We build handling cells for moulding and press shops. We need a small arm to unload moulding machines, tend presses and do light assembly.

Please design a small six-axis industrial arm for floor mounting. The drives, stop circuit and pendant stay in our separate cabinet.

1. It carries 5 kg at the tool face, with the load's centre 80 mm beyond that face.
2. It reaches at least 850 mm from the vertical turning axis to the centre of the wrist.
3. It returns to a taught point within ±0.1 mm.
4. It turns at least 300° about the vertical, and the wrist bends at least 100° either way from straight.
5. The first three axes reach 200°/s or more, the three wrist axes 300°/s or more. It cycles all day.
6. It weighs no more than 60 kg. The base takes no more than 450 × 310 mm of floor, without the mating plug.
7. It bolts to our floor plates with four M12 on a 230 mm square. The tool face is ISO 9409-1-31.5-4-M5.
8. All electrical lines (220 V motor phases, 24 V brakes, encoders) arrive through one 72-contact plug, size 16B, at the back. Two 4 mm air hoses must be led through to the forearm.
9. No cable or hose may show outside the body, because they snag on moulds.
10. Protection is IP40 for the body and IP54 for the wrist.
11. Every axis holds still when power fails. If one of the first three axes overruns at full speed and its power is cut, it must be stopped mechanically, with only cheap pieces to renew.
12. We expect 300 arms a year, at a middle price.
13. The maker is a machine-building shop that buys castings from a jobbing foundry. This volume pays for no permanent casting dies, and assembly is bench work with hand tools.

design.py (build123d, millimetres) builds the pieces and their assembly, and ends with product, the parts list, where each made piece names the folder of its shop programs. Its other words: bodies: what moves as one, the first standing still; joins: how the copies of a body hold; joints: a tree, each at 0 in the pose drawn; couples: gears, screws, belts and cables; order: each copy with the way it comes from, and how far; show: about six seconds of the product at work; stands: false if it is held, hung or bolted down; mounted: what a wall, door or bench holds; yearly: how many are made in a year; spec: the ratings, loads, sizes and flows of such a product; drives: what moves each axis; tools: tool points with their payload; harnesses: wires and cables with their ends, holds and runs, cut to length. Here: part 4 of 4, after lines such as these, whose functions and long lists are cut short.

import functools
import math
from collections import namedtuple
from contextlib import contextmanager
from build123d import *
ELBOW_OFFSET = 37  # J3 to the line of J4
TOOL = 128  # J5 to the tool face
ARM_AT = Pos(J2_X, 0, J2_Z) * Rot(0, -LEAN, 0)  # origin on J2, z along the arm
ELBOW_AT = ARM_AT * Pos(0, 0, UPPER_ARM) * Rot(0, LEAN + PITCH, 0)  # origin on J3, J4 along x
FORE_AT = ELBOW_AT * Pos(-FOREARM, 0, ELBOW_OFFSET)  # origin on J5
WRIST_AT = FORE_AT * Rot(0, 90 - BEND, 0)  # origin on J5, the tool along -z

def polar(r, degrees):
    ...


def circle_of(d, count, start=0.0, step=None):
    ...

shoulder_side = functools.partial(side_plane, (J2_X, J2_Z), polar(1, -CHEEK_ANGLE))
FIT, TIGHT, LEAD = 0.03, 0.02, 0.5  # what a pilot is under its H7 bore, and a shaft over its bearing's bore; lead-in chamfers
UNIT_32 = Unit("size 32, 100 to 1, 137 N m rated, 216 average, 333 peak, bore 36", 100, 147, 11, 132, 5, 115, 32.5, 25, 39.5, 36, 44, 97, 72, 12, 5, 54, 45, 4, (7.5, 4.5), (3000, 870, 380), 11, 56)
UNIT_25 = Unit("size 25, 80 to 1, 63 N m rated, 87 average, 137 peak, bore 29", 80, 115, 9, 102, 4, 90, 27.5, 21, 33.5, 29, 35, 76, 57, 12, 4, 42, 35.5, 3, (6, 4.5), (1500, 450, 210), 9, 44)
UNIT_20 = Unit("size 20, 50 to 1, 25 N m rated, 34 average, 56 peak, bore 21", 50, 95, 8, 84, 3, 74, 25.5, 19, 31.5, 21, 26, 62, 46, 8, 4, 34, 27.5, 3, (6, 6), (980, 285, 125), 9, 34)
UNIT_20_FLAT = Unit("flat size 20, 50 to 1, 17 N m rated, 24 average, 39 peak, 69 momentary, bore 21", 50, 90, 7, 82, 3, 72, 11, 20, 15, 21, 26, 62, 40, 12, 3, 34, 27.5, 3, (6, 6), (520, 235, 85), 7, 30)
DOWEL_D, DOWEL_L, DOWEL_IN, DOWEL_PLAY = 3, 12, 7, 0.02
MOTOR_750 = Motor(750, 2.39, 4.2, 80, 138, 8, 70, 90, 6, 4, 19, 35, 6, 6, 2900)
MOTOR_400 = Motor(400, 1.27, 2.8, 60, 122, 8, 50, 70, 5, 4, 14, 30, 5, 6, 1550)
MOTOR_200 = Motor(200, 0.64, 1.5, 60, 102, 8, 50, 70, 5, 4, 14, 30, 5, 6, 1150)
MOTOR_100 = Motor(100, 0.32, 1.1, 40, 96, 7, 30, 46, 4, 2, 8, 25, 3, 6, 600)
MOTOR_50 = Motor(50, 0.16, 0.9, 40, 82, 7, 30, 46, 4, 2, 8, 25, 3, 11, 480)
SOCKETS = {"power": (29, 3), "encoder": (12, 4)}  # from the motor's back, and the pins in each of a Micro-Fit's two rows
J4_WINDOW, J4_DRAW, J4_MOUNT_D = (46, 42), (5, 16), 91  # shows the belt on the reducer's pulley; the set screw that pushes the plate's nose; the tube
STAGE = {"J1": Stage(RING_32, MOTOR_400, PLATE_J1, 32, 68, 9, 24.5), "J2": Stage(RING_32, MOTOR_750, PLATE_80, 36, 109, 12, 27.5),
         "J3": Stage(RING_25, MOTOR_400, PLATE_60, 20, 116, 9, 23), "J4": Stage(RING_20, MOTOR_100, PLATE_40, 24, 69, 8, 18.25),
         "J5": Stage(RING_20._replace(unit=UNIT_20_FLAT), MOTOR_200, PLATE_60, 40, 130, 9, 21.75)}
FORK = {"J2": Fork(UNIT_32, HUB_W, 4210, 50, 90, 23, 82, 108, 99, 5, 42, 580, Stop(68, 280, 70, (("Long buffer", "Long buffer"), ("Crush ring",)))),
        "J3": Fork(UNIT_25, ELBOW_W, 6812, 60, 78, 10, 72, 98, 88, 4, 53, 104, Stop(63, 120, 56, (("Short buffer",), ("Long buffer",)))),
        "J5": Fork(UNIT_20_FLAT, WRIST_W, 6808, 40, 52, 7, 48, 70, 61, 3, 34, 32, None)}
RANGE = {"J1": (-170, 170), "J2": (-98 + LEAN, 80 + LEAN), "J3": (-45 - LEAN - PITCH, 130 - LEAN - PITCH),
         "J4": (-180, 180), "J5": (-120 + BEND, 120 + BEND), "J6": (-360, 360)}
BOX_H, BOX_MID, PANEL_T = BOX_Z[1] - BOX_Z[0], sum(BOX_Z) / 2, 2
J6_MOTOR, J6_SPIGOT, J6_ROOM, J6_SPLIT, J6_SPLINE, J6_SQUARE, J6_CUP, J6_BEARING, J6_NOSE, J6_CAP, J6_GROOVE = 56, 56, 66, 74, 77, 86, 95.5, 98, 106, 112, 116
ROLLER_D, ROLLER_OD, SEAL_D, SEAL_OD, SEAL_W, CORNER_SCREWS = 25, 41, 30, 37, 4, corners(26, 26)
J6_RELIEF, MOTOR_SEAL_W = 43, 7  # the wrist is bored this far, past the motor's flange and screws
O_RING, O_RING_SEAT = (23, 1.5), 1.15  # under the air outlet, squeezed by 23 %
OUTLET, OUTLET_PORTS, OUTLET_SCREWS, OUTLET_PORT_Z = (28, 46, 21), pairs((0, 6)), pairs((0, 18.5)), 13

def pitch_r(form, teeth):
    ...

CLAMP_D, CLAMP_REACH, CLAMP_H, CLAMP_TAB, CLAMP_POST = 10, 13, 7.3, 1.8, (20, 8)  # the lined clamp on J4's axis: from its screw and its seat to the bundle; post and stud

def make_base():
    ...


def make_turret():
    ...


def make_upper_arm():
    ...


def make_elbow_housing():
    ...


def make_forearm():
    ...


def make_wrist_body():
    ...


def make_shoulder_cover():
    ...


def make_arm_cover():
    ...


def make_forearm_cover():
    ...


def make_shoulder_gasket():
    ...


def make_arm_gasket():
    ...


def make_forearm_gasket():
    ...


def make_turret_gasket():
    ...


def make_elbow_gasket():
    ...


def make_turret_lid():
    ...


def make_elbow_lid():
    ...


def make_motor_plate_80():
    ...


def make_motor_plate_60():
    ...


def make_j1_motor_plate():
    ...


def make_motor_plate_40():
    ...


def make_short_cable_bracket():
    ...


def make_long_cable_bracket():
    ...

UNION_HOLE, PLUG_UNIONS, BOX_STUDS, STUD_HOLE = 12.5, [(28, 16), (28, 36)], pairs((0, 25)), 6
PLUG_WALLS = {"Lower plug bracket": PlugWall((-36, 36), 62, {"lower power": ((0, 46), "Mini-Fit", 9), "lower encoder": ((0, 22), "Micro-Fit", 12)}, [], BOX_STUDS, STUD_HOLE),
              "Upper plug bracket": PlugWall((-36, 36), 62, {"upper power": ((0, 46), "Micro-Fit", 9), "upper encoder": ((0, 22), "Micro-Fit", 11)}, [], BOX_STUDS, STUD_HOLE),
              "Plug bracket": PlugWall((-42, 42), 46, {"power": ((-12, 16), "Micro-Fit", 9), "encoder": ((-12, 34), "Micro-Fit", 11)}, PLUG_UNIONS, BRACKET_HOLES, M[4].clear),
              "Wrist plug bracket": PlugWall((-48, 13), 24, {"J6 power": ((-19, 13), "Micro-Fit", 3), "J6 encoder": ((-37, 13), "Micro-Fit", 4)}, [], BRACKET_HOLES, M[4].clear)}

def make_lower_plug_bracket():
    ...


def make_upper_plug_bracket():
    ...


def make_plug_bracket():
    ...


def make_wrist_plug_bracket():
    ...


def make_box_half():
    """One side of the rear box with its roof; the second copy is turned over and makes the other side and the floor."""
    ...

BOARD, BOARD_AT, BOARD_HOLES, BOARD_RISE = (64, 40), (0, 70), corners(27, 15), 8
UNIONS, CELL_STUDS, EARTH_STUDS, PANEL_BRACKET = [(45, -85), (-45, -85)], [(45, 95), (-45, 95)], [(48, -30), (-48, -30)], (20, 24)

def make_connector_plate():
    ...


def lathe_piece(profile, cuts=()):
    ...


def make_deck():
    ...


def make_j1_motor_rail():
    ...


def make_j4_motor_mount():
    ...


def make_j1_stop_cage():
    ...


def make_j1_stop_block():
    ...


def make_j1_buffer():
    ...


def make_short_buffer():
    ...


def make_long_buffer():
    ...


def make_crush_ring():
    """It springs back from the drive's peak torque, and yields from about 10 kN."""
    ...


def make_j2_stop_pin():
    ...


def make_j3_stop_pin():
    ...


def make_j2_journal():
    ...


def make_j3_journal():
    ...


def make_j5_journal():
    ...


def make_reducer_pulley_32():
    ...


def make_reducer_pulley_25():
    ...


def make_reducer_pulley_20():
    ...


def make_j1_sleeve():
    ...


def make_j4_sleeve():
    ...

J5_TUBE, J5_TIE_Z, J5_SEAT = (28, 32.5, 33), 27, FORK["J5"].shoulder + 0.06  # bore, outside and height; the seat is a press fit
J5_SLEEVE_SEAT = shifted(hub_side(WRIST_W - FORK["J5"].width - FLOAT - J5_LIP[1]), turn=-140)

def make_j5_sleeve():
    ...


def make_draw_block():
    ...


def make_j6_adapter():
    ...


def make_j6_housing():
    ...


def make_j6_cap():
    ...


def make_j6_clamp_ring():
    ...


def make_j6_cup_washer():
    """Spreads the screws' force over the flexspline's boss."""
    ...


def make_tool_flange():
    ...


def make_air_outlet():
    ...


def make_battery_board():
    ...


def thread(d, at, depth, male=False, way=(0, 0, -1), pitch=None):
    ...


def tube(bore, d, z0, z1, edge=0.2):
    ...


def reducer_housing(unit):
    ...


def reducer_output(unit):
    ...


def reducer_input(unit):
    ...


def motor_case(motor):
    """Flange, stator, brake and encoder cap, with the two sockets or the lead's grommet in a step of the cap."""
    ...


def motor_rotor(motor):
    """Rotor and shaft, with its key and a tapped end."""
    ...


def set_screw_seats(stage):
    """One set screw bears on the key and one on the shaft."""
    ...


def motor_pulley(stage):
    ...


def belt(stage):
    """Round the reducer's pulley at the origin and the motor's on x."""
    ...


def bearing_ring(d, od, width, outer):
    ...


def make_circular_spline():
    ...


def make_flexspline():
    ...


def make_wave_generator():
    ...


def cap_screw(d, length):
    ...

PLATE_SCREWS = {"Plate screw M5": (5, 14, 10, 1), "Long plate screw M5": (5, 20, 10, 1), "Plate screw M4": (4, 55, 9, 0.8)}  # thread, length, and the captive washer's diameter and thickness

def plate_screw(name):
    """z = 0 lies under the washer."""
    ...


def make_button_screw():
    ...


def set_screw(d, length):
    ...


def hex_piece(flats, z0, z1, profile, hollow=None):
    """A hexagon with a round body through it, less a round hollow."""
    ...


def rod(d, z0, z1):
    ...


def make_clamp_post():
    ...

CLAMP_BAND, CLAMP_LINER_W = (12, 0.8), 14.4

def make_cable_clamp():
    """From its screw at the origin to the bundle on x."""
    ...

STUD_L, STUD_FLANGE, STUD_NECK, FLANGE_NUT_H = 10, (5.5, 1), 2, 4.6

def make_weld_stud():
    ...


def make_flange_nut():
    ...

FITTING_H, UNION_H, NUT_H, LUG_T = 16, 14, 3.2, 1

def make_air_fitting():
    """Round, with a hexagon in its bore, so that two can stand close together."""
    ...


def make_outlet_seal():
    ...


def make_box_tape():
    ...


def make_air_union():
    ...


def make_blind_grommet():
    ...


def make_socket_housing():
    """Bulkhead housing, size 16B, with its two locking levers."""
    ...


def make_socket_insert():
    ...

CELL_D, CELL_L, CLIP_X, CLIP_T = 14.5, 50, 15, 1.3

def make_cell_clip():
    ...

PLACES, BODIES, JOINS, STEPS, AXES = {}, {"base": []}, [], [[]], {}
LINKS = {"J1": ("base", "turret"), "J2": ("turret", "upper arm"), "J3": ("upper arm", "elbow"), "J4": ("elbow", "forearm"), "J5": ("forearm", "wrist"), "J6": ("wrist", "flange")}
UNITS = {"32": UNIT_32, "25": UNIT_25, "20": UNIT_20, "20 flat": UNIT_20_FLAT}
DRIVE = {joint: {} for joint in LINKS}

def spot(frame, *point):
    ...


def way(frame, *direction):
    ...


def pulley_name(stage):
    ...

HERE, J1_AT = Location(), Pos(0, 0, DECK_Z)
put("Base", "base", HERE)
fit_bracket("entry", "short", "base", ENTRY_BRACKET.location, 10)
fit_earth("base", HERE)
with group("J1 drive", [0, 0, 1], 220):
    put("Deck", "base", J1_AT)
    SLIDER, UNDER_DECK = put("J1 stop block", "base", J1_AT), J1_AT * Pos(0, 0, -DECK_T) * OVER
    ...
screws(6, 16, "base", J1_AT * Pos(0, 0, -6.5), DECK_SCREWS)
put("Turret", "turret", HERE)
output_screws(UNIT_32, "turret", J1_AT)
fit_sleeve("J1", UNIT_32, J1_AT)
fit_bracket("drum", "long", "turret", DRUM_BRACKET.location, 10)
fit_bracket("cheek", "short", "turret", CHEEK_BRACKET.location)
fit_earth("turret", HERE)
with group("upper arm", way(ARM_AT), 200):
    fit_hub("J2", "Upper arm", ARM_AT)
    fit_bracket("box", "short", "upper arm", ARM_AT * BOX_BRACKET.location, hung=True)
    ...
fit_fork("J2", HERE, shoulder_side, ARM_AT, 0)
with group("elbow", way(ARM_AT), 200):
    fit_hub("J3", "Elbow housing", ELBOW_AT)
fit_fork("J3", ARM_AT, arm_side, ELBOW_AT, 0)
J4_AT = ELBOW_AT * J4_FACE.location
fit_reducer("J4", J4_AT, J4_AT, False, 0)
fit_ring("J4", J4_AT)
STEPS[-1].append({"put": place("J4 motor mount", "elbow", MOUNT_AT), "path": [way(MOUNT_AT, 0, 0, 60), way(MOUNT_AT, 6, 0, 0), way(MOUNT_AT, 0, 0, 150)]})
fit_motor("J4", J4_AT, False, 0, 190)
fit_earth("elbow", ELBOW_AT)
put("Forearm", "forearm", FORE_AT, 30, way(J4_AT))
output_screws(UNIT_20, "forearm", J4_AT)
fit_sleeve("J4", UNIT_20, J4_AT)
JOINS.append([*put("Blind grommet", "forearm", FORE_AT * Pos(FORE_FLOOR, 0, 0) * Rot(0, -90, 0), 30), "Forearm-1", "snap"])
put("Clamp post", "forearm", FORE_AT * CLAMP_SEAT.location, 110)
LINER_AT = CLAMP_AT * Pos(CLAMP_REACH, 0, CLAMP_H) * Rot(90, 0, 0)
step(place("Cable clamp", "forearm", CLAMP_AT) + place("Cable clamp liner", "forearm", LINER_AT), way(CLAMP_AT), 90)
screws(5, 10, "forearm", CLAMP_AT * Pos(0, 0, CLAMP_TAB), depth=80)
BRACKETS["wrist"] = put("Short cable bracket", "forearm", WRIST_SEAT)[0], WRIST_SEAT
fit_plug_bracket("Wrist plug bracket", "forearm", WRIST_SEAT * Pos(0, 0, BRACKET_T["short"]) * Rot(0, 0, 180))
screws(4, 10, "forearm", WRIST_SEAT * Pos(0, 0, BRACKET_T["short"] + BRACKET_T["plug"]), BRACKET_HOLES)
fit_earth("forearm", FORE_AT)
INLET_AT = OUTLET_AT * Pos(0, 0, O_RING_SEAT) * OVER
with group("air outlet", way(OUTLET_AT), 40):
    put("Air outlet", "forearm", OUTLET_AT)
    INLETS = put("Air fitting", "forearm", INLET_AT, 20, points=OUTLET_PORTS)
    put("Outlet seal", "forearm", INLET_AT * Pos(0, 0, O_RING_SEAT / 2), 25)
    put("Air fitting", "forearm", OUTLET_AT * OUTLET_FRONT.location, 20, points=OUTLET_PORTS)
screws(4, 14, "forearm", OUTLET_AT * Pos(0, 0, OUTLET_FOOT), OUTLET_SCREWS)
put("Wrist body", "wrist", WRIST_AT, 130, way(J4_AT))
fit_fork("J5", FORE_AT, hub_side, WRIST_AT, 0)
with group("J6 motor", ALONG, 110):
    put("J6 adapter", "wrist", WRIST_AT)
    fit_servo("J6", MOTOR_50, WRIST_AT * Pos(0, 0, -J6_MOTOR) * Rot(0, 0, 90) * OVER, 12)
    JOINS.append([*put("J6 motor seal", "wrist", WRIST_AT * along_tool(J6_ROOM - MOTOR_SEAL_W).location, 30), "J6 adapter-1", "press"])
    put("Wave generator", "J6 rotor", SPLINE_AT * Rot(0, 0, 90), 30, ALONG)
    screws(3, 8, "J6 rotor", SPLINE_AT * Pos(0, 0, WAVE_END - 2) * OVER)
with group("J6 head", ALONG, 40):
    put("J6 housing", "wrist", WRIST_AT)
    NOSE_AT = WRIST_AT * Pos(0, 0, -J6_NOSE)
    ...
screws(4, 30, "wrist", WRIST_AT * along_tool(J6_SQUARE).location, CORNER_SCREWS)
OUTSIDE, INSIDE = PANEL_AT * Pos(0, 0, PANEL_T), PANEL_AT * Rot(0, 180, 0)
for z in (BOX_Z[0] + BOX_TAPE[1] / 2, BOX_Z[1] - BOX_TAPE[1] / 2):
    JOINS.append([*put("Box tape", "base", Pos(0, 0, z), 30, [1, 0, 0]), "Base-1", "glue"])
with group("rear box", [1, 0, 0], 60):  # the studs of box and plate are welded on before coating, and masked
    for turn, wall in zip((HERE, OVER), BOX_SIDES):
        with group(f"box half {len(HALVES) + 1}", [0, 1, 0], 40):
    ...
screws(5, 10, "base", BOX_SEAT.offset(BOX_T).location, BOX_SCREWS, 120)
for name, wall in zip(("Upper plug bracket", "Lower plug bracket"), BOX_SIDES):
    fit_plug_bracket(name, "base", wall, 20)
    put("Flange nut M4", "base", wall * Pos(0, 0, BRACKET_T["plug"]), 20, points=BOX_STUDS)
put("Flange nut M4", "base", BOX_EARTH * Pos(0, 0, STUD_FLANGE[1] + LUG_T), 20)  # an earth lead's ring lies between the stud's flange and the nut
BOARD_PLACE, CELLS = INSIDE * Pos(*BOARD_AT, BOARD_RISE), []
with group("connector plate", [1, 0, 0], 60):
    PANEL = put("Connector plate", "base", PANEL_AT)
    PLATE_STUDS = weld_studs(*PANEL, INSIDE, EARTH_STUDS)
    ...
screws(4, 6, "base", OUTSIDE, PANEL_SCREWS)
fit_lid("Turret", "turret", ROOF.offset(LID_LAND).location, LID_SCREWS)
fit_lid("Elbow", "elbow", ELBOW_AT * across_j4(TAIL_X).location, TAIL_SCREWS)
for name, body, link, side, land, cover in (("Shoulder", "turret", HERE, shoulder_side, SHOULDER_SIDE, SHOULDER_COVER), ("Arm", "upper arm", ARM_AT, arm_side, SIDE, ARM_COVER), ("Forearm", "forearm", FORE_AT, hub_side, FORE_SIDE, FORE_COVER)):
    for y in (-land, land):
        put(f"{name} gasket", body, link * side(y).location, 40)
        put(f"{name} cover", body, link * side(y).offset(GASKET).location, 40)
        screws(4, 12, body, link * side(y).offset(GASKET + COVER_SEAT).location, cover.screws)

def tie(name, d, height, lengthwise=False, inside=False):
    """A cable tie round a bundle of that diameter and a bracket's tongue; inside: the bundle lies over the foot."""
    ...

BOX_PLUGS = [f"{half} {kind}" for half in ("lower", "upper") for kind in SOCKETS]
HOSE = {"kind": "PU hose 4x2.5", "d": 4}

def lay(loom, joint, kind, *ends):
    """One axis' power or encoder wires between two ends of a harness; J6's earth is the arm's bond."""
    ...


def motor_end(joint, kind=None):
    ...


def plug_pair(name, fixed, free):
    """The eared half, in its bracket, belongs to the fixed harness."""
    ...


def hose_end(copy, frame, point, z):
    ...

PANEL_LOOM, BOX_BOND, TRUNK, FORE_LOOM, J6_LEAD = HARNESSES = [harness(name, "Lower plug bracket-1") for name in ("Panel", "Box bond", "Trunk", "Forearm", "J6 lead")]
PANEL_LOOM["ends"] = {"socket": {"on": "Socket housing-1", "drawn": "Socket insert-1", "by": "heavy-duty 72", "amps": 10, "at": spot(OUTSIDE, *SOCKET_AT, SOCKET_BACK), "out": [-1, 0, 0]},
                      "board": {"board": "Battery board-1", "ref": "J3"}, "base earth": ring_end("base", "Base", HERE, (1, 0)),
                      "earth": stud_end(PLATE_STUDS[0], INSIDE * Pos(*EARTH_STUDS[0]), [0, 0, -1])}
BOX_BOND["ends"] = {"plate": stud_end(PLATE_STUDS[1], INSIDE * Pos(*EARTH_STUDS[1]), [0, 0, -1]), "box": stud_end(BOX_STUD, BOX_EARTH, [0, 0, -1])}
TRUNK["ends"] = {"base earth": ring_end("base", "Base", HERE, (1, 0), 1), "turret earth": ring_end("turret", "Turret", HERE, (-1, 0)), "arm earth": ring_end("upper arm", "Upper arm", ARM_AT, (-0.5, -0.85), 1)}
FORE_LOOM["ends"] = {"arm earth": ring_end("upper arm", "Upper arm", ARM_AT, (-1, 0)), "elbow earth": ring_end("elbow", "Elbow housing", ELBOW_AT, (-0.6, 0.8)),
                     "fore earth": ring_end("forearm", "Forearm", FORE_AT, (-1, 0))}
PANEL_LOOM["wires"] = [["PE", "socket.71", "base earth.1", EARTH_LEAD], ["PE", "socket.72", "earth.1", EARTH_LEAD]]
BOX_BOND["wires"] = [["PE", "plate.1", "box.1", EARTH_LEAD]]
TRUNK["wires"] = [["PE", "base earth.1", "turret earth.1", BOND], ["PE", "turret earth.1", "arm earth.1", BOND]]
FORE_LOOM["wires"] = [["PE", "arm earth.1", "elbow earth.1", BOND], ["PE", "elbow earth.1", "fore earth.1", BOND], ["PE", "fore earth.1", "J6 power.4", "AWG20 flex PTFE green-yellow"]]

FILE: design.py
J6_LEAD["wires"] = [["PE", "J6 power.4", "motor.4", "AWG20 flex PTFE green-yellow"]]
for name in BOX_PLUGS:
    plug_pair(name, TRUNK, PANEL_LOOM)
for kind in SOCKETS:
    plug_pair(kind, TRUNK, FORE_LOOM)
    plug_pair(f"J6 {kind}", FORE_LOOM, J6_LEAD)
    for joint in ("J1", "J2", "J3"):
        TRUNK["ends"][f"{joint} {kind}"] = motor_end(joint, kind)
        lay(PANEL_LOOM, joint, kind, "socket", f"lower {kind}")
        lay(TRUNK, joint, kind, f"lower {kind}", f"{joint} {kind}")
    for joint in ("J4", "J5", "J6"):
        lay(PANEL_LOOM, joint, kind, "socket", f"upper {kind}")
        lay(TRUNK, joint, kind, f"upper {kind}", kind)
        lay(FORE_LOOM, joint, kind, kind, f"{joint} {kind}")
    FORE_LOOM["ends"] |= {f"{joint} {kind}": motor_end(joint, kind) for joint in ("J4", "J5")}
    lay(J6_LEAD, "J6", kind, f"J6 {kind}", "motor")
J6_LEAD["ends"]["motor"] = motor_end("J6") | {"pitch": 0.4}
for k in (0, 1):
    union, joiner, outlet = (f"{name} {k + 1}" for name in ("union", "joiner", "outlet"))
    TRUNK["ends"] |= {union: hose_end(BASE_UNIONS[k], OUTSIDE, UNIONS[k], -UNION_H), joiner: hose_end(ARM_UNIONS[k], PLUGS_AT, PLUG_UNIONS[k], UNION_H)}
    FORE_LOOM["ends"] |= {joiner: hose_end(ARM_UNIONS[k], PLUGS_AT, PLUG_UNIONS[k], -UNION_H), outlet: hose_end(INLETS[k], INLET_AT, OUTLET_PORTS[k], FITTING_H)}
    TRUNK["cables"].append(HOSE | {"from": union, "to": joiner})
    FORE_LOOM["cables"].append(HOSE | {"from": joiner, "to": outlet})

SLEEVE_AT = WRIST_AT * J5_SLEEVE_SEAT.location
PANEL_LOOM["holds"] = {"fan": tie("fan", 13, 25)}
TRUNK["holds"] = {"entry": tie("entry", 16, 26), "drum": tie("drum", 15, 66, (0, 1, 0.7)), "cheek": tie("cheek", 14, 25), "box": tie("box", 14, 25, (0, 1, 0.5))}
FORE_LOOM["holds"] = {"arm": tie("arm", 12, 24), "elbow": tie("elbow", 12, 25, inside=True), "fore": {"by": "Cable clamp liner-1", "at": spot(LINER_AT), "along": way(LINER_AT)}}
J6_LEAD["holds"] = {"wrist": tie("wrist", 6, 24), "sleeve": {"tie": "J5 sleeve-1", "at": spot(SLEEVE_AT, J5_TUBE[1] / 2 - 1, 0, J5_TUBE[2] + 4.5), "along": way(SLEEVE_AT, *polar(1, -68), 0)}}


def sleeved(*via):
    """A second insulation for a branch that lies still."""
    return {"via": list(via), "cover": "sleeve"}


def braided(*via):
    """A loose braid keeps a bundle from chafing where it crosses a joint, and lets it twist."""
    return {"via": list(via), "cover": "braid"}


in_arm, in_elbow, in_fore = (functools.partial(spot, frame) for frame in (ARM_AT, ELBOW_AT, FORE_AT))
PANEL_LOOM["runs"] = [["socket", 120, [180, -15, 90], [200, -45, 75], "earth"], ["socket", 200, [160, -10, 90], [145, -45, 60], [118, -50, 42], "base earth"],
                      sleeved("socket", 95, [180, 0, 130], "fan"), sleeved("board", 72, [172, 0, 205], "fan"),
                      *[sleeved("fan", 180, [160, 0.6 * PANEL_LOOM["ends"][name]["at"][1], 235], name) for name in BOX_PLUGS]]  # long enough to plug in with the plate held off
BOX_BOND["runs"] = [["plate", 150, [205, 62, 55], [185, 82, 36], "box"]]
TRUNK["runs"] = [*[sleeved(name, length, "entry") for name, length in zip(BOX_PLUGS, (145, 160, 145, 160))], ["union 1", 160, "entry"], ["union 2", 160, "entry"], ["base earth", 125, [115, -40, 45], [135, -15, 48], "entry"],
                 sleeved("entry", 180, [60, 30, 40], [65, 70, 80], "J1 power"), sleeved("entry", 145, [70, 30, 40], [75, 60, 70], "J1 encoder"),
                 braided("entry", 510, [40, 0, 50], [0, 0, 100], [0, 0, 205], [0, 0, 315], [0, -45, 355], [50, -75, 358], "drum"),
                 sleeved("drum", 125, [78, 20, 395], "J2 power"), sleeved("drum", 140, [75, 30, 395], "J2 encoder"),
                 braided("drum", 275, [65, 45, 390], [-5, 78, 402], [-50, 107, 428], "cheek"), ["cheek", 70, "turret earth"],
                 braided("cheek", 380, spot(shoulder_side(105).location, 35, 0, 0), in_arm(0, 55, -5), in_arm(0, -5, 30), in_arm(-8, 12, 100), "box"),
                 sleeved("box", 240, in_arm(-10, 55, 195), in_arm(30, 45, 175), in_arm(25, 30, 120), "J3 power"),
                 sleeved("box", 205, in_arm(-10, 55, 190), in_arm(22, 45, 175), in_arm(18, 35, 125), "J3 encoder"),
                 sleeved("box", 85, "power"), sleeved("box", 95, "encoder"), ["box", 90, "joiner 1"], ["box", 105, "joiner 2"], ["box", 140, in_arm(-50, 100, 215), "arm earth"]]
FORE_LOOM["runs"] = [sleeved("power", 72, "arm"), sleeved("encoder", 72, "arm"), ["joiner 1", 78, "arm"], ["joiner 2", 78, "arm"], ["arm earth", 60, "arm"],
                     braided("arm", 260, in_arm(0, 115, 365), in_elbow(0, 72, -5), in_elbow(-5, 42, 25), in_elbow(-12, 25, 56), "elbow"),
                     sleeved("elbow", 110, in_elbow(0, -30, 55), in_elbow(22, -22, 28), "J4 power"), sleeved("elbow", 120, in_elbow(5, -30, 55), in_elbow(40, -22, 30), "J4 encoder"),
                     ["elbow", 165, in_elbow(20, 35, 60), in_elbow(80, 42, 25), "elbow earth"],
                     braided("elbow", 560, in_elbow(-20, -45, 40), in_elbow(-5, -50, -25), in_elbow(55, -35, -25), in_elbow(88, -15, 10), in_elbow(55, 0, ELBOW_OFFSET), in_elbow(-80, 0, ELBOW_OFFSET), "fore"),
                     ["fore", 120, in_fore(172, 8, 12), "outlet 2"], ["fore", 140, in_fore(172, -8, 12), "outlet 1"], ["fore", 60, "fore earth"],
                     sleeved("fore", 105, in_fore(175, 10, -20), in_fore(200, 24, -20), "J5 power"), sleeved("fore", 135, in_fore(172, 8, -22), in_fore(195, 22, -38), in_fore(205, 36, -12), "J5 encoder"),
                     sleeved("fore", 150, in_fore(172, 20, 16), in_fore(160, 58, 20), "J6 power"), sleeved("fore", 150, in_fore(168, 16, 24), in_fore(145, 52, 38), "J6 encoder")]
J5_COIL = [(45, 72, -33), (0, 72, -37), (-35, 72, 0), (0, 70, 32), (29, 68, 0), (0, 66, -26), (-22, 64, 0)]  # a turn and a half, like a clock spring
J6_LEAD["runs"] = [["J6 power", 32, "wrist"], ["J6 encoder", 48, "wrist"], braided("wrist", 360, *[in_fore(*p) for p in J5_COIL], "sleeve"), braided("sleeve", 66, "motor")]
HARNESSES += [{"name": f"Battery {k}", "after": "Battery board-1", "runs": [["cell", 65, "board"]],
               "ends": {"cell": {"on": f"Cell-{k}", "by": "lead", "at": spot(cell, 0, 0, CELL_L), "out": way(cell)}, "board": {"board": "Battery board-1", "ref": f"J{k}"}},
               "wires": [[f"CELL{k}", "cell.1", "board.1", "AWG26 red", 0.01], ["GND", "cell.2", "board.2", "AWG26 black", 0.01]]} for k, cell in enumerate(CELLS, 1)]

# ---------------------------------------------------------------- pieces
RED, DARK = "#e8140c paint", "#33334a paint"
CAST, BAR, SHEET = "aluminium A356", "aluminium 6061-T6", "steel DC01"  # base and links come from the foundry in temper T6
MADE = [(CAST, RED, "Turret", "Upper arm", "Elbow housing", "Forearm", "Wrist body"), (CAST, DARK, "Base", "Shoulder cover", "Arm cover", "Forearm cover"),
        ("foam", "black rubber", "Shoulder gasket", "Arm gasket", "Forearm gasket", "Turret gasket", "Elbow gasket"),  # closed-cell nitrile sponge
        ("aluminium 5052-H32", RED, "Turret lid"), ("aluminium 5052-H32", DARK, "Elbow lid"), (SHEET, DARK, "Box half", "Connector plate"),
        ("mild steel S235", "zinc steel", "Short cable bracket", "Long cable bracket", *PLUG_WALLS, "Motor plate 80", "Motor plate 60", "Draw block", "Crush ring"),
        (BAR, "aluminium", "Deck", "J1 stop cage", "J1 motor rail", "J1 motor plate", "J4 motor mount", "Motor plate 40", "J5 sleeve", "Reducer pulley 32", "Reducer pulley 25", "Reducer pulley 20"),
        (BAR, "#262838 anodised aluminium", "J6 adapter", "J6 housing", "J6 cap", "Air outlet"),
        ("steel C45", "blackened steel", "J2 journal", "J3 journal", "J5 journal", "Tool flange", "J6 clamp ring", "J6 cup washer"),
        ("alloy steel 42CrMo4", "blackened steel", "J1 stop block", "J2 stop pin", "J3 stop pin"), ("TPU", "black rubber", "J1 buffer", "Short buffer", "Long buffer"),
        ("acetal (POM)", "white plastic", "J1 sleeve", "J4 sleeve"), ("FR4", "green plastic", "Battery board")]
PIECES = {name: {"folder": name.lower().replace(" ", "_"), "material": material, "finish": finish} for material, finish, *names in MADE for name in names}
PIECES |= {name: {"bought": f"ISO4762 {name[6:]}", "finish": "blackened steel"} for name in PLACES if name.startswith("Screw M")}


def bought(name, sold_as, material, finish, grams, *threads):
    PIECES[name] = {"bought": sold_as, "material": material, "finish": finish, "grams": grams} | ({"threads": list(threads)} if threads else {})


for size, unit in UNITS.items():
    sold = f"strain wave reducer, sealed hollow unit with crossed roller bearing, two pilots and a dowel hole, {unit.name}"
    bought(f"Reducer {size} housing", sold, "alloy steel", "grey steel", unit.grams[0])
    bought(f"Reducer {size} output", sold, "bearing steel", "bright steel", unit.grams[1], *[thread(unit.out_m, (*p, unit.out_z), unit.deep[0]) for p in circle_of(unit.out_pcd, unit.out_n)])
    bought(f"Reducer {size} input", sold, "alloy steel", "bright steel", unit.grams[2], *[thread(unit.in_m, (*p, -unit.in_z), unit.deep[1], way=(0, 0, 1)) for p in circle_of(unit.in_pcd, 6)])
for motor in (MOTOR_750, MOTOR_400, MOTOR_200, MOTOR_100, MOTOR_50):
    sold = f"AC servo motor {motor.watts} W 220 V {motor.amps} A, frame {motor.frame}, {motor.torque} N m, 5000 rpm, with 24 V holding brake and 17-bit absolute encoder with overheat flag" + ", high-flex leads" * (motor is MOTOR_50)
    bought(f"Motor {motor.watts} W case", sold, "aluminium", "black paint", 0.8 * motor.grams)
    bought(f"Motor {motor.watts} W rotor", sold, "steel", "bright steel", 0.2 * motor.grams, thread(3, (0, 0, motor.shaft_length), 8))
for joint, stage in STAGE.items():
    form = stage.ring.form
    bought(pulley_name(stage), f"timing pulley HTD {form.pitch}M, {stage.teeth} teeth, {stage.width} mm belt, bore {stage.motor.shaft}, keyway", "aluminium 6061", "aluminium",
           round(0.15 * pitch_r(form, stage.teeth) ** 2), *[thread(4, tuple(seat.origin), 5, way=tuple(seat.z_dir)) for seat in set_screw_seats(stage)])
    bought(f"{joint} belt", f"timing belt round-tooth {form.pitch} mm, {stage.width} wide, endless, {form.pitch * stage.belt} long, {stage.belt} teeth", "rubber", "black rubber", round(form.pitch ** 2 * stage.belt * stage.width / 1400))
    PIECES[f"{joint} belt"]["flexible"] = True
for fork in FORK.values():
    for ring, share in (("outer", 0.55), ("inner", 0.45)):
        bought(f"Bearing {fork.bearing} {ring}", f"sealed ball bearing {fork.bearing}-2RS, {fork.d} x {fork.od} x {fork.width}", "bearing steel", "ground steel", round(share * fork.grams))
for ring, grams in (("outer", 29), ("inner", 21)):
    bought(f"J6 bearing {ring}", "sealed crossed roller bearing CRBH 258 UU, 25 x 41 x 8", "bearing steel", "ground steel", grams)
for name, grams in (("Circular spline", 45), ("Flexspline", 18), ("Wave generator", 30)):
    bought(name, "strain wave reducer, cup component set size 14, 50 to 1, 5.4 N m rated, 6.9 average, 18 peak, hub with Oldham coupling and keyed bore 8", "alloy steel", "bright steel", grams)
for name, (d, length, _, thick) in PLATE_SCREWS.items():
    bought(name, f"socket cap screw M{d} x {length} with captive washer, 10.9", "alloy steel", "blackened steel", round(d * d * (length + 12) / 190, 1), thread(d, (0, 0, 0), length - thick, True))
bought("Clamp post", "male-female hexagon standoff M5 x {} + {}, steel".format(*CLAMP_POST), "steel", "zinc steel", 8, thread(5, (0, 0, 0), CLAMP_POST[1], True), thread(5, (0, 0, CLAMP_POST[0]), 10))
for name, material, finish, grams in (("Cable clamp", "steel", "zinc steel", 4.5), ("Cable clamp liner", "rubber", "black rubber", 1.5)):
    bought(name, f"cushioned steel cable clamp for a bundle of {CLAMP_D}, DIN 3016, M5", material, finish, grams)
bought("Weld stud", f"weld stud M4 x {STUD_L}, ISO 13918 PT, steel 4.8, copper plated", "steel", "copper", 1, thread(4, (0, 0, STUD_L), STUD_L - STUD_NECK, True))
bought("Flange nut M4", "serrated flange nut M4, class 8, zinc plated", "steel", "zinc steel", 1.5, thread(4, (0, 0, FLANGE_NUT_H), FLANGE_NUT_H))
bought("J6 seal", "rotary shaft seal 30 x 37 x 4, nbr", "rubber NBR", "black rubber", 3)
bought("J6 motor seal", "rotary shaft seal 8 x 30 x 7, nbr", "rubber NBR", "black rubber", 7)
bought("Box tape", "self-adhesive closed-cell foam tape 3 x 6", "foam", "black rubber", 0.4)
bought("Blind grommet", "blind rubber grommet for a 56 hole", "rubber", "black rubber", 11)
bought("Air fitting", "push-in pneumatic fitting M5, 4 mm tube, straight, round with inner hexagon, 10 bar", "brass", "black plastic", 7, thread(5, (0, 0, 0), 4, True))
bought("Air union", "push-in bulkhead union, 4 mm tube, M12 x 1", "brass", "nickel", 16, thread(12, (0, 0, 0), UNION_H, True, pitch=1))
bought("Union nut", "panel nut M12 x 1, 14 across flats", "brass", "nickel", 2, thread(12, (0, 0, 4), 4, pitch=1))
for name, material, finish, grams in (("Socket housing", "aluminium", "grey paint", 190), ("Socket insert", "PC", "light grey plastic", 110)):
    bought(name, "heavy-duty connector 16B, bulkhead housing with 72-pin crimp insert, 250 V 10 A", material, finish, grams)
bought("Cell", "primary encoder battery ER14505, 3.6 V, with leads", "steel", "blue plastic", 20)
bought("Cell clip", "nylon P-clip for 14.5", "PA6", "white plastic", 2)

PIECES |= {"Lid screw": {"bought": "ISO7380 M4x10", "finish": "blackened steel"}, "Set screw": {"bought": "ISO4026 M4x5"}, "Draw screw": {"bought": "ISO4017 M4x20"},
           "Clinch nut": {"bought": "CLINCH M4"}, "Board standoff": {"bought": "STANDOFF M3x10"}, "Nut M4": {"bought": "ISO4032 M4"}, "Dowel": {"bought": f"ISO2338 {DOWEL_D}x{DOWEL_L}"},
           "J4 draw screw": {"bought": f"ISO4026 M{J4_DRAW[0]}x{J4_DRAW[1]}"}, "Outlet seal": {"bought": f"ORING {O_RING[0]}x{O_RING[1]}"}}

# ---------------------------------------------------------------- joints and drives
MAIN_AXES = {"J1": (J1_AT, (0, 0, 1)), "J2": (ARM_AT, (0, 1, 0)), "J3": (ELBOW_AT, (0, 1, 0)), "J4": (J4_AT, (0, 0, 1)), "J5": (FORE_AT, (0, 1, 0)), "J6": (NOSE_AT, (0, 0, -1))}
# N m without end: motor x ratio x efficiency (0.65 in size 32, 0.75 in size 14, else 0.7; 0.98 in a belt or a shaft seal), or about the reducer's rated torque at J3 and J5.
RATINGS = {"J1": (100, 300, 237), "J2": (168, 333, 267), "J3": (63, 137, 234), "J4": (18, 48, 337), "J5": (18, 39, 600), "J6": (5.8, 18, 588)}
JOINTS = [{"name": joint, "type": "hinge", "on": LINKS[joint][0], "moves": LINKS[joint][1], "at": spot(frame), "axis": way(frame, *axis), "range": list(RANGE[joint])} for joint, (frame, axis) in MAIN_AXES.items()]
JOINTS += [{"name": name, "type": "hinge", "on": LINKS[name[:2]][0], "moves": name, "at": spot(frame), "axis": way(MAIN_AXES[name[:2]][0], *MAIN_AXES[name[:2]][1])} for name, frame in AXES.items()]
COUPLES = [{"follows": "J6 rotor", "drive": "J6", "ratio": -50, "between": ["Wave generator-1", "Flexspline-1"], "unit": True}]
for joint, stage in STAGE.items():
    drive = DRIVE[joint]
    COUPLES += [{"follows": f"{joint} input", "drive": joint, "ratio": -stage.ring.unit.ratio, "between": drive["reducer"][:0:-1], "unit": True},
                {"follows": f"{joint} rotor", "drive": f"{joint} input", "between": drive["pulley"] + drive["ring"], "belt": drive["belt"][0]}]


def copies(name, piece):
    return [frame * piece for frame in PLACES[name]]


if __name__ == "__main__":
    assembly = Compound(children=[
        *copies("Base", make_base()),  # Base
        *copies("Short cable bracket", make_short_cable_bracket()),  # Short cable bracket
        *copies("Screw M4x10", cap_screw(4, 10)),  # Screw M4x10
        *copies("Long cable bracket", make_long_cable_bracket()),  # Long cable bracket
        *copies("Screw M4x8", cap_screw(4, 8)),  # Screw M4x8
        *copies("Deck", make_deck()),  # Deck
        *copies("J1 stop block", make_j1_stop_block()),  # J1 stop block
        *copies("J1 buffer", make_j1_buffer()),  # J1 buffer
        *copies("J1 stop cage", make_j1_stop_cage()),  # J1 stop cage
        *copies("Screw M5x25", cap_screw(5, 25)),  # Screw M5x25
        *copies("Reducer 32 housing", reducer_housing(UNIT_32)),  # Reducer 32 housing
        *copies("Reducer 32 output", reducer_output(UNIT_32)),  # Reducer 32 output
        *copies("Reducer 32 input", reducer_input(UNIT_32)),  # Reducer 32 input
        *copies("Dowel", lathe_piece([(0, 0), (DOWEL_D / 2, 0, 0.3), (DOWEL_D / 2, DOWEL_L, LEAD), (0, DOWEL_L)])),  # Dowel
        *copies("Screw M5x20", cap_screw(5, 20)),  # Screw M5x20
        *copies("Reducer pulley 32", make_reducer_pulley_32()),  # Reducer pulley 32
        *copies("Screw M4x14", cap_screw(4, 14)),  # Screw M4x14
        *copies("J1 motor rail", make_j1_motor_rail()),  # J1 motor rail
        *copies("Screw M6x50", cap_screw(6, 50)),  # Screw M6x50
        *copies("J1 motor plate", make_j1_motor_plate()),  # J1 motor plate
        *copies("Screw M5x16", cap_screw(5, 16)),  # Screw M5x16
        *copies("Long plate screw M5", plate_screw("Long plate screw M5")),  # Long plate screw M5
        *copies("Motor plate 60", make_motor_plate_60()),  # Motor plate 60
        *copies("Motor 400 W case", motor_case(MOTOR_400)),  # Motor 400 W case
        *copies("Motor 400 W rotor", motor_rotor(MOTOR_400)),  # Motor 400 W rotor
        *copies("Screw M5x14", cap_screw(5, 14)),  # Screw M5x14
        *copies("Motor pulley 5M 32T", motor_pulley(STAGE["J1"])),  # Motor pulley 5M 32T
        *copies("Set screw", set_screw(4, 5)),  # Set screw
        *copies("Plate screw M5", plate_screw("Plate screw M5")),  # Plate screw M5
        *copies("J1 belt", belt(STAGE["J1"])),  # J1 belt
        *copies("Screw M6x16", cap_screw(6, 16)),  # Screw M6x16
        *copies("Turret", make_turret()),  # Turret
        *copies("Screw M5x18", cap_screw(5, 18)),  # Screw M5x18
        *copies("J1 sleeve", make_j1_sleeve()),  # J1 sleeve
        *copies("Screw M3x8", cap_screw(3, 8)),  # Screw M3x8
        *copies("Upper arm", make_upper_arm()),  # Upper arm
        *copies("Long buffer", make_long_buffer()),  # Long buffer
        *copies("Crush ring", make_crush_ring()),  # Crush ring
        *copies("Short buffer", make_short_buffer()),  # Short buffer
        *copies("Plug bracket", make_plug_bracket()),  # Plug bracket
        *copies("J2 journal", make_j2_journal()),  # J2 journal
        *copies("Bearing 4210 outer", bearing_ring(*FORK["J2"][3:6], True)),  # Bearing 4210 outer
        *copies("Bearing 4210 inner", bearing_ring(*FORK["J2"][3:6], False)),  # Bearing 4210 inner
        *copies("Screw M4x12", cap_screw(4, 12)),  # Screw M4x12
        *copies("Screw M5x12", cap_screw(5, 12)),  # Screw M5x12
        *copies("J2 stop pin", make_j2_stop_pin()),  # J2 stop pin
        *copies("Motor plate 80", make_motor_plate_80()),  # Motor plate 80
        *copies("Motor 750 W case", motor_case(MOTOR_750)),  # Motor 750 W case
        *copies("Motor 750 W rotor", motor_rotor(MOTOR_750)),  # Motor 750 W rotor
        *copies("Screw M6x14", cap_screw(6, 14)),  # Screw M6x14
        *copies("Motor pulley 5M 36T", motor_pulley(STAGE["J2"])),  # Motor pulley 5M 36T
        *copies("J2 belt", belt(STAGE["J2"])),  # J2 belt
        *copies("Draw block", make_draw_block()),  # Draw block
        *copies("Draw screw", hex_piece(7, 0, 2.8, rod(4, -20, 1))),  # Draw screw
        *copies("Nut M4", hex_piece(7, 0, NUT_H, None, rod(4, 0, NUT_H))),  # Nut M4
        *copies("Screw M4x20", cap_screw(4, 20)),  # Screw M4x20
        *copies("Elbow housing", make_elbow_housing()),  # Elbow housing
        *copies("Reducer 25 housing", reducer_housing(UNIT_25)),  # Reducer 25 housing
        *copies("Reducer 25 output", reducer_output(UNIT_25)),  # Reducer 25 output
        *copies("Reducer 25 input", reducer_input(UNIT_25)),  # Reducer 25 input
        *copies("Screw M4x16", cap_screw(4, 16)),  # Screw M4x16
        *copies("J3 journal", make_j3_journal()),  # J3 journal
        *copies("Bearing 6812 outer", bearing_ring(*FORK["J3"][3:6], True)),  # Bearing 6812 outer
        *copies("Bearing 6812 inner", bearing_ring(*FORK["J3"][3:6], False)),  # Bearing 6812 inner
        *copies("J3 stop pin", make_j3_stop_pin()),  # J3 stop pin
        *copies("Reducer pulley 25", make_reducer_pulley_25()),  # Reducer pulley 25
        *copies("Screw M3x10", cap_screw(3, 10)),  # Screw M3x10
        *copies("Motor pulley 5M 20T", motor_pulley(STAGE["J3"])),  # Motor pulley 5M 20T
        *copies("J3 belt", belt(STAGE["J3"])),  # J3 belt
        *copies("Reducer 20 housing", reducer_housing(UNIT_20)),  # Reducer 20 housing
        *copies("Reducer 20 output", reducer_output(UNIT_20)),  # Reducer 20 output
        *copies("Reducer 20 input", reducer_input(UNIT_20)),  # Reducer 20 input
        *copies("Screw M3x16", cap_screw(3, 16)),  # Screw M3x16
        *copies("Reducer pulley 20", make_reducer_pulley_20()),  # Reducer pulley 20
        *copies("Screw M3x14", cap_screw(3, 14)),  # Screw M3x14
        *copies("J4 motor mount", make_j4_motor_mount()),  # J4 motor mount
        *copies("Motor plate 40", make_motor_plate_40()),  # Motor plate 40
        *copies("Motor 100 W case", motor_case(MOTOR_100)),  # Motor 100 W case
        *copies("Motor 100 W rotor", motor_rotor(MOTOR_100)),  # Motor 100 W rotor
        *copies("Motor pulley 3M 24T", motor_pulley(STAGE["J4"])),  # Motor pulley 3M 24T
        *copies("Plate screw M4", plate_screw("Plate screw M4")),  # Plate screw M4
        *copies("J4 belt", belt(STAGE["J4"])),  # J4 belt
        *copies("J4 draw screw", set_screw(*J4_DRAW)),  # J4 draw screw
        *copies("Forearm", make_forearm()),  # Forearm
        *copies("J4 sleeve", make_j4_sleeve()),  # J4 sleeve
        *copies("Blind grommet", make_blind_grommet()),  # Blind grommet
        *copies("Clamp post", make_clamp_post()),  # Clamp post
        *copies("Cable clamp", make_cable_clamp()),  # Cable clamp
        *copies("Cable clamp liner", tube(CLAMP_D, 2 * (CLAMP_H - CLAMP_BAND[1]), -CLAMP_LINER_W / 2, CLAMP_LINER_W / 2)),  # Cable clamp liner
        *copies("Wrist plug bracket", make_wrist_plug_bracket()),  # Wrist plug bracket
        *copies("Air outlet", make_air_outlet()),  # Air outlet
        *copies("Air fitting", make_air_fitting()),  # Air fitting
        *copies("Outlet seal", make_outlet_seal()),  # Outlet seal
        *copies("Wrist body", make_wrist_body()),  # Wrist body
        *copies("Reducer 20 flat housing", reducer_housing(UNIT_20_FLAT)),  # Reducer 20 flat housing
        *copies("Reducer 20 flat output", reducer_output(UNIT_20_FLAT)),  # Reducer 20 flat output
        *copies("Reducer 20 flat input", reducer_input(UNIT_20_FLAT)),  # Reducer 20 flat input
        *copies("Screw M3x12", cap_screw(3, 12)),  # Screw M3x12
        *copies("J5 sleeve", make_j5_sleeve()),  # J5 sleeve
        *copies("J5 journal", make_j5_journal()),  # J5 journal
        *copies("Bearing 6808 outer", bearing_ring(*FORK["J5"][3:6], True)),  # Bearing 6808 outer
        *copies("Bearing 6808 inner", bearing_ring(*FORK["J5"][3:6], False)),  # Bearing 6808 inner
        *copies("Motor 200 W case", motor_case(MOTOR_200)),  # Motor 200 W case
        *copies("Motor 200 W rotor", motor_rotor(MOTOR_200)),  # Motor 200 W rotor
        *copies("Motor pulley 3M 40T", motor_pulley(STAGE["J5"])),  # Motor pulley 3M 40T
        *copies("J5 belt", belt(STAGE["J5"])),  # J5 belt
        *copies("J6 adapter", make_j6_adapter()),  # J6 adapter
        *copies("Motor 50 W case", motor_case(MOTOR_50)),  # Motor 50 W case
        *copies("Motor 50 W rotor", motor_rotor(MOTOR_50)),  # Motor 50 W rotor
        *copies("J6 motor seal", tube(MOTOR_50.shaft, MOTOR_50.pilot, 0, MOTOR_SEAL_W, LEAD)),  # J6 motor seal
        *copies("Wave generator", make_wave_generator()),  # Wave generator
        *copies("J6 housing", make_j6_housing()),  # J6 housing
        *copies("J6 bearing outer", bearing_ring(ROLLER_D, ROLLER_OD, J6_NOSE - J6_BEARING, True)),  # J6 bearing outer
        *copies("J6 bearing inner", bearing_ring(ROLLER_D, ROLLER_OD, J6_NOSE - J6_BEARING, False)),  # J6 bearing inner
        *copies("J6 cap", make_j6_cap()),  # J6 cap
        *copies("J6 seal", tube(SEAL_D, SEAL_OD, 0, SEAL_W, LEAD)),  # J6 seal
        *copies("Tool flange", make_tool_flange()),  # Tool flange
        *copies("J6 clamp ring", make_j6_clamp_ring()),  # J6 clamp ring
        *copies("Flexspline", make_flexspline()),  # Flexspline
        *copies("J6 cup washer", make_j6_cup_washer()),  # J6 cup washer
        *copies("Circular spline", make_circular_spline()),  # Circular spline
        *copies("Screw M4x30", cap_screw(4, 30)),  # Screw M4x30
        *copies("Box tape", make_box_tape()),  # Box tape
        *copies("Box half", make_box_half()),  # Box half
        *copies("Weld stud", make_weld_stud()),  # Weld stud
        *copies("Upper plug bracket", make_upper_plug_bracket()),  # Upper plug bracket
        *copies("Lower plug bracket", make_lower_plug_bracket()),  # Lower plug bracket
        *copies("Flange nut M4", make_flange_nut()),  # Flange nut M4
        *copies("Clinch nut", lathe_piece([(2, -0.9), (2.7, -0.9), (2.7, 0), (3.95, 0), (3.95, 2), (2, 2)])),  # Clinch nut
        *copies("Screw M5x10", cap_screw(5, 10)),  # Screw M5x10
        *copies("Connector plate", make_connector_plate()),  # Connector plate
        *copies("Board standoff", tube(3, 4.2, 0, BOARD_RISE + PANEL_T, 0.1)),  # Board standoff
        *copies("Socket housing", make_socket_housing()),  # Socket housing
        *copies("Socket insert", make_socket_insert()),  # Socket insert
        *copies("Air union", make_air_union()),  # Air union
        *copies("Union nut", hex_piece(14, 0, 4, None, rod(12, 0, 4))),  # Union nut
        *copies("Lid screw", make_button_screw()),  # Lid screw
        *copies("Cell clip", make_cell_clip()),  # Cell clip
        *copies("Cell", lathe_piece(rod(CELL_D, 0, CELL_L))),  # Cell
        *copies("Battery board", make_battery_board()),  # Battery board
        *copies("Screw M4x6", cap_screw(4, 6)),  # Screw M4x6
        *copies("Turret gasket", make_turret_gasket()),  # Turret gasket
        *copies("Turret lid", make_turret_lid()),  # Turret lid
        *copies("Elbow gasket", make_elbow_gasket()),  # Elbow gasket
        *copies("Elbow lid", make_elbow_lid()),  # Elbow lid
        *copies("Shoulder gasket", make_shoulder_gasket()),  # Shoulder gasket
        *copies("Shoulder cover", make_shoulder_cover()),  # Shoulder cover
        *copies("Arm gasket", make_arm_gasket()),  # Arm gasket
        *copies("Arm cover", make_arm_cover()),  # Arm cover
        *copies("Forearm gasket", make_forearm_gasket()),  # Forearm gasket
        *copies("Forearm cover", make_forearm_cover()),  # Forearm cover
    ])

product = {
    "name": "Six-axis industrial robot arm, 5 kg",
    "yearly": 300,
    "pieces": PIECES,
    "bodies": BODIES,
    "joins": JOINS,
    "joints": JOINTS,
    "couples": COUPLES,
    "drives": [{"joint": joint, "by": DRIVE[joint]["motor"], "rated": rated, "peak": peak, "speed": speed, "brake": True} for joint, (rated, peak, speed) in RATINGS.items()],
    "tools": [{"on": "Tool flange-1", "at": spot(WRIST_AT, 0, 0, -TOOL), "payload_kg": 5}],
    "harnesses": HARNESSES,
    "order": STEPS[0],
    "show": [{"move": {"J1": 35, "J2": -30, "J3": -8, "J5": 28, "J6": 90}, "seconds": 1.3},
             {"move": {"J2": 10, "J3": 5, "J5": 0}, "seconds": 0.9},
             {"move": {"J1": -140, "J4": 90, "J5": 40, "J6": -180}, "seconds": 1.6},
             {"move": {"J2": -28, "J3": 25, "J4": -45, "J5": 95, "J6": 180}, "seconds": 1.2},
             {"move": {"J1": 0, "J2": 0, "J3": 0, "J4": 0, "J5": 0, "J6": 0}, "seconds": 1.5}],
    "stands": False,
    "mounted": ["Base-1"],
    "spec": {"grams": 53000, "volts": 220, "ip": 40, "mates": [["Tool flange-1", "PCD 31.5"], ["Base-1", "holes 230"]]},  # IP40 is the body's; the wrist's is IP54
}
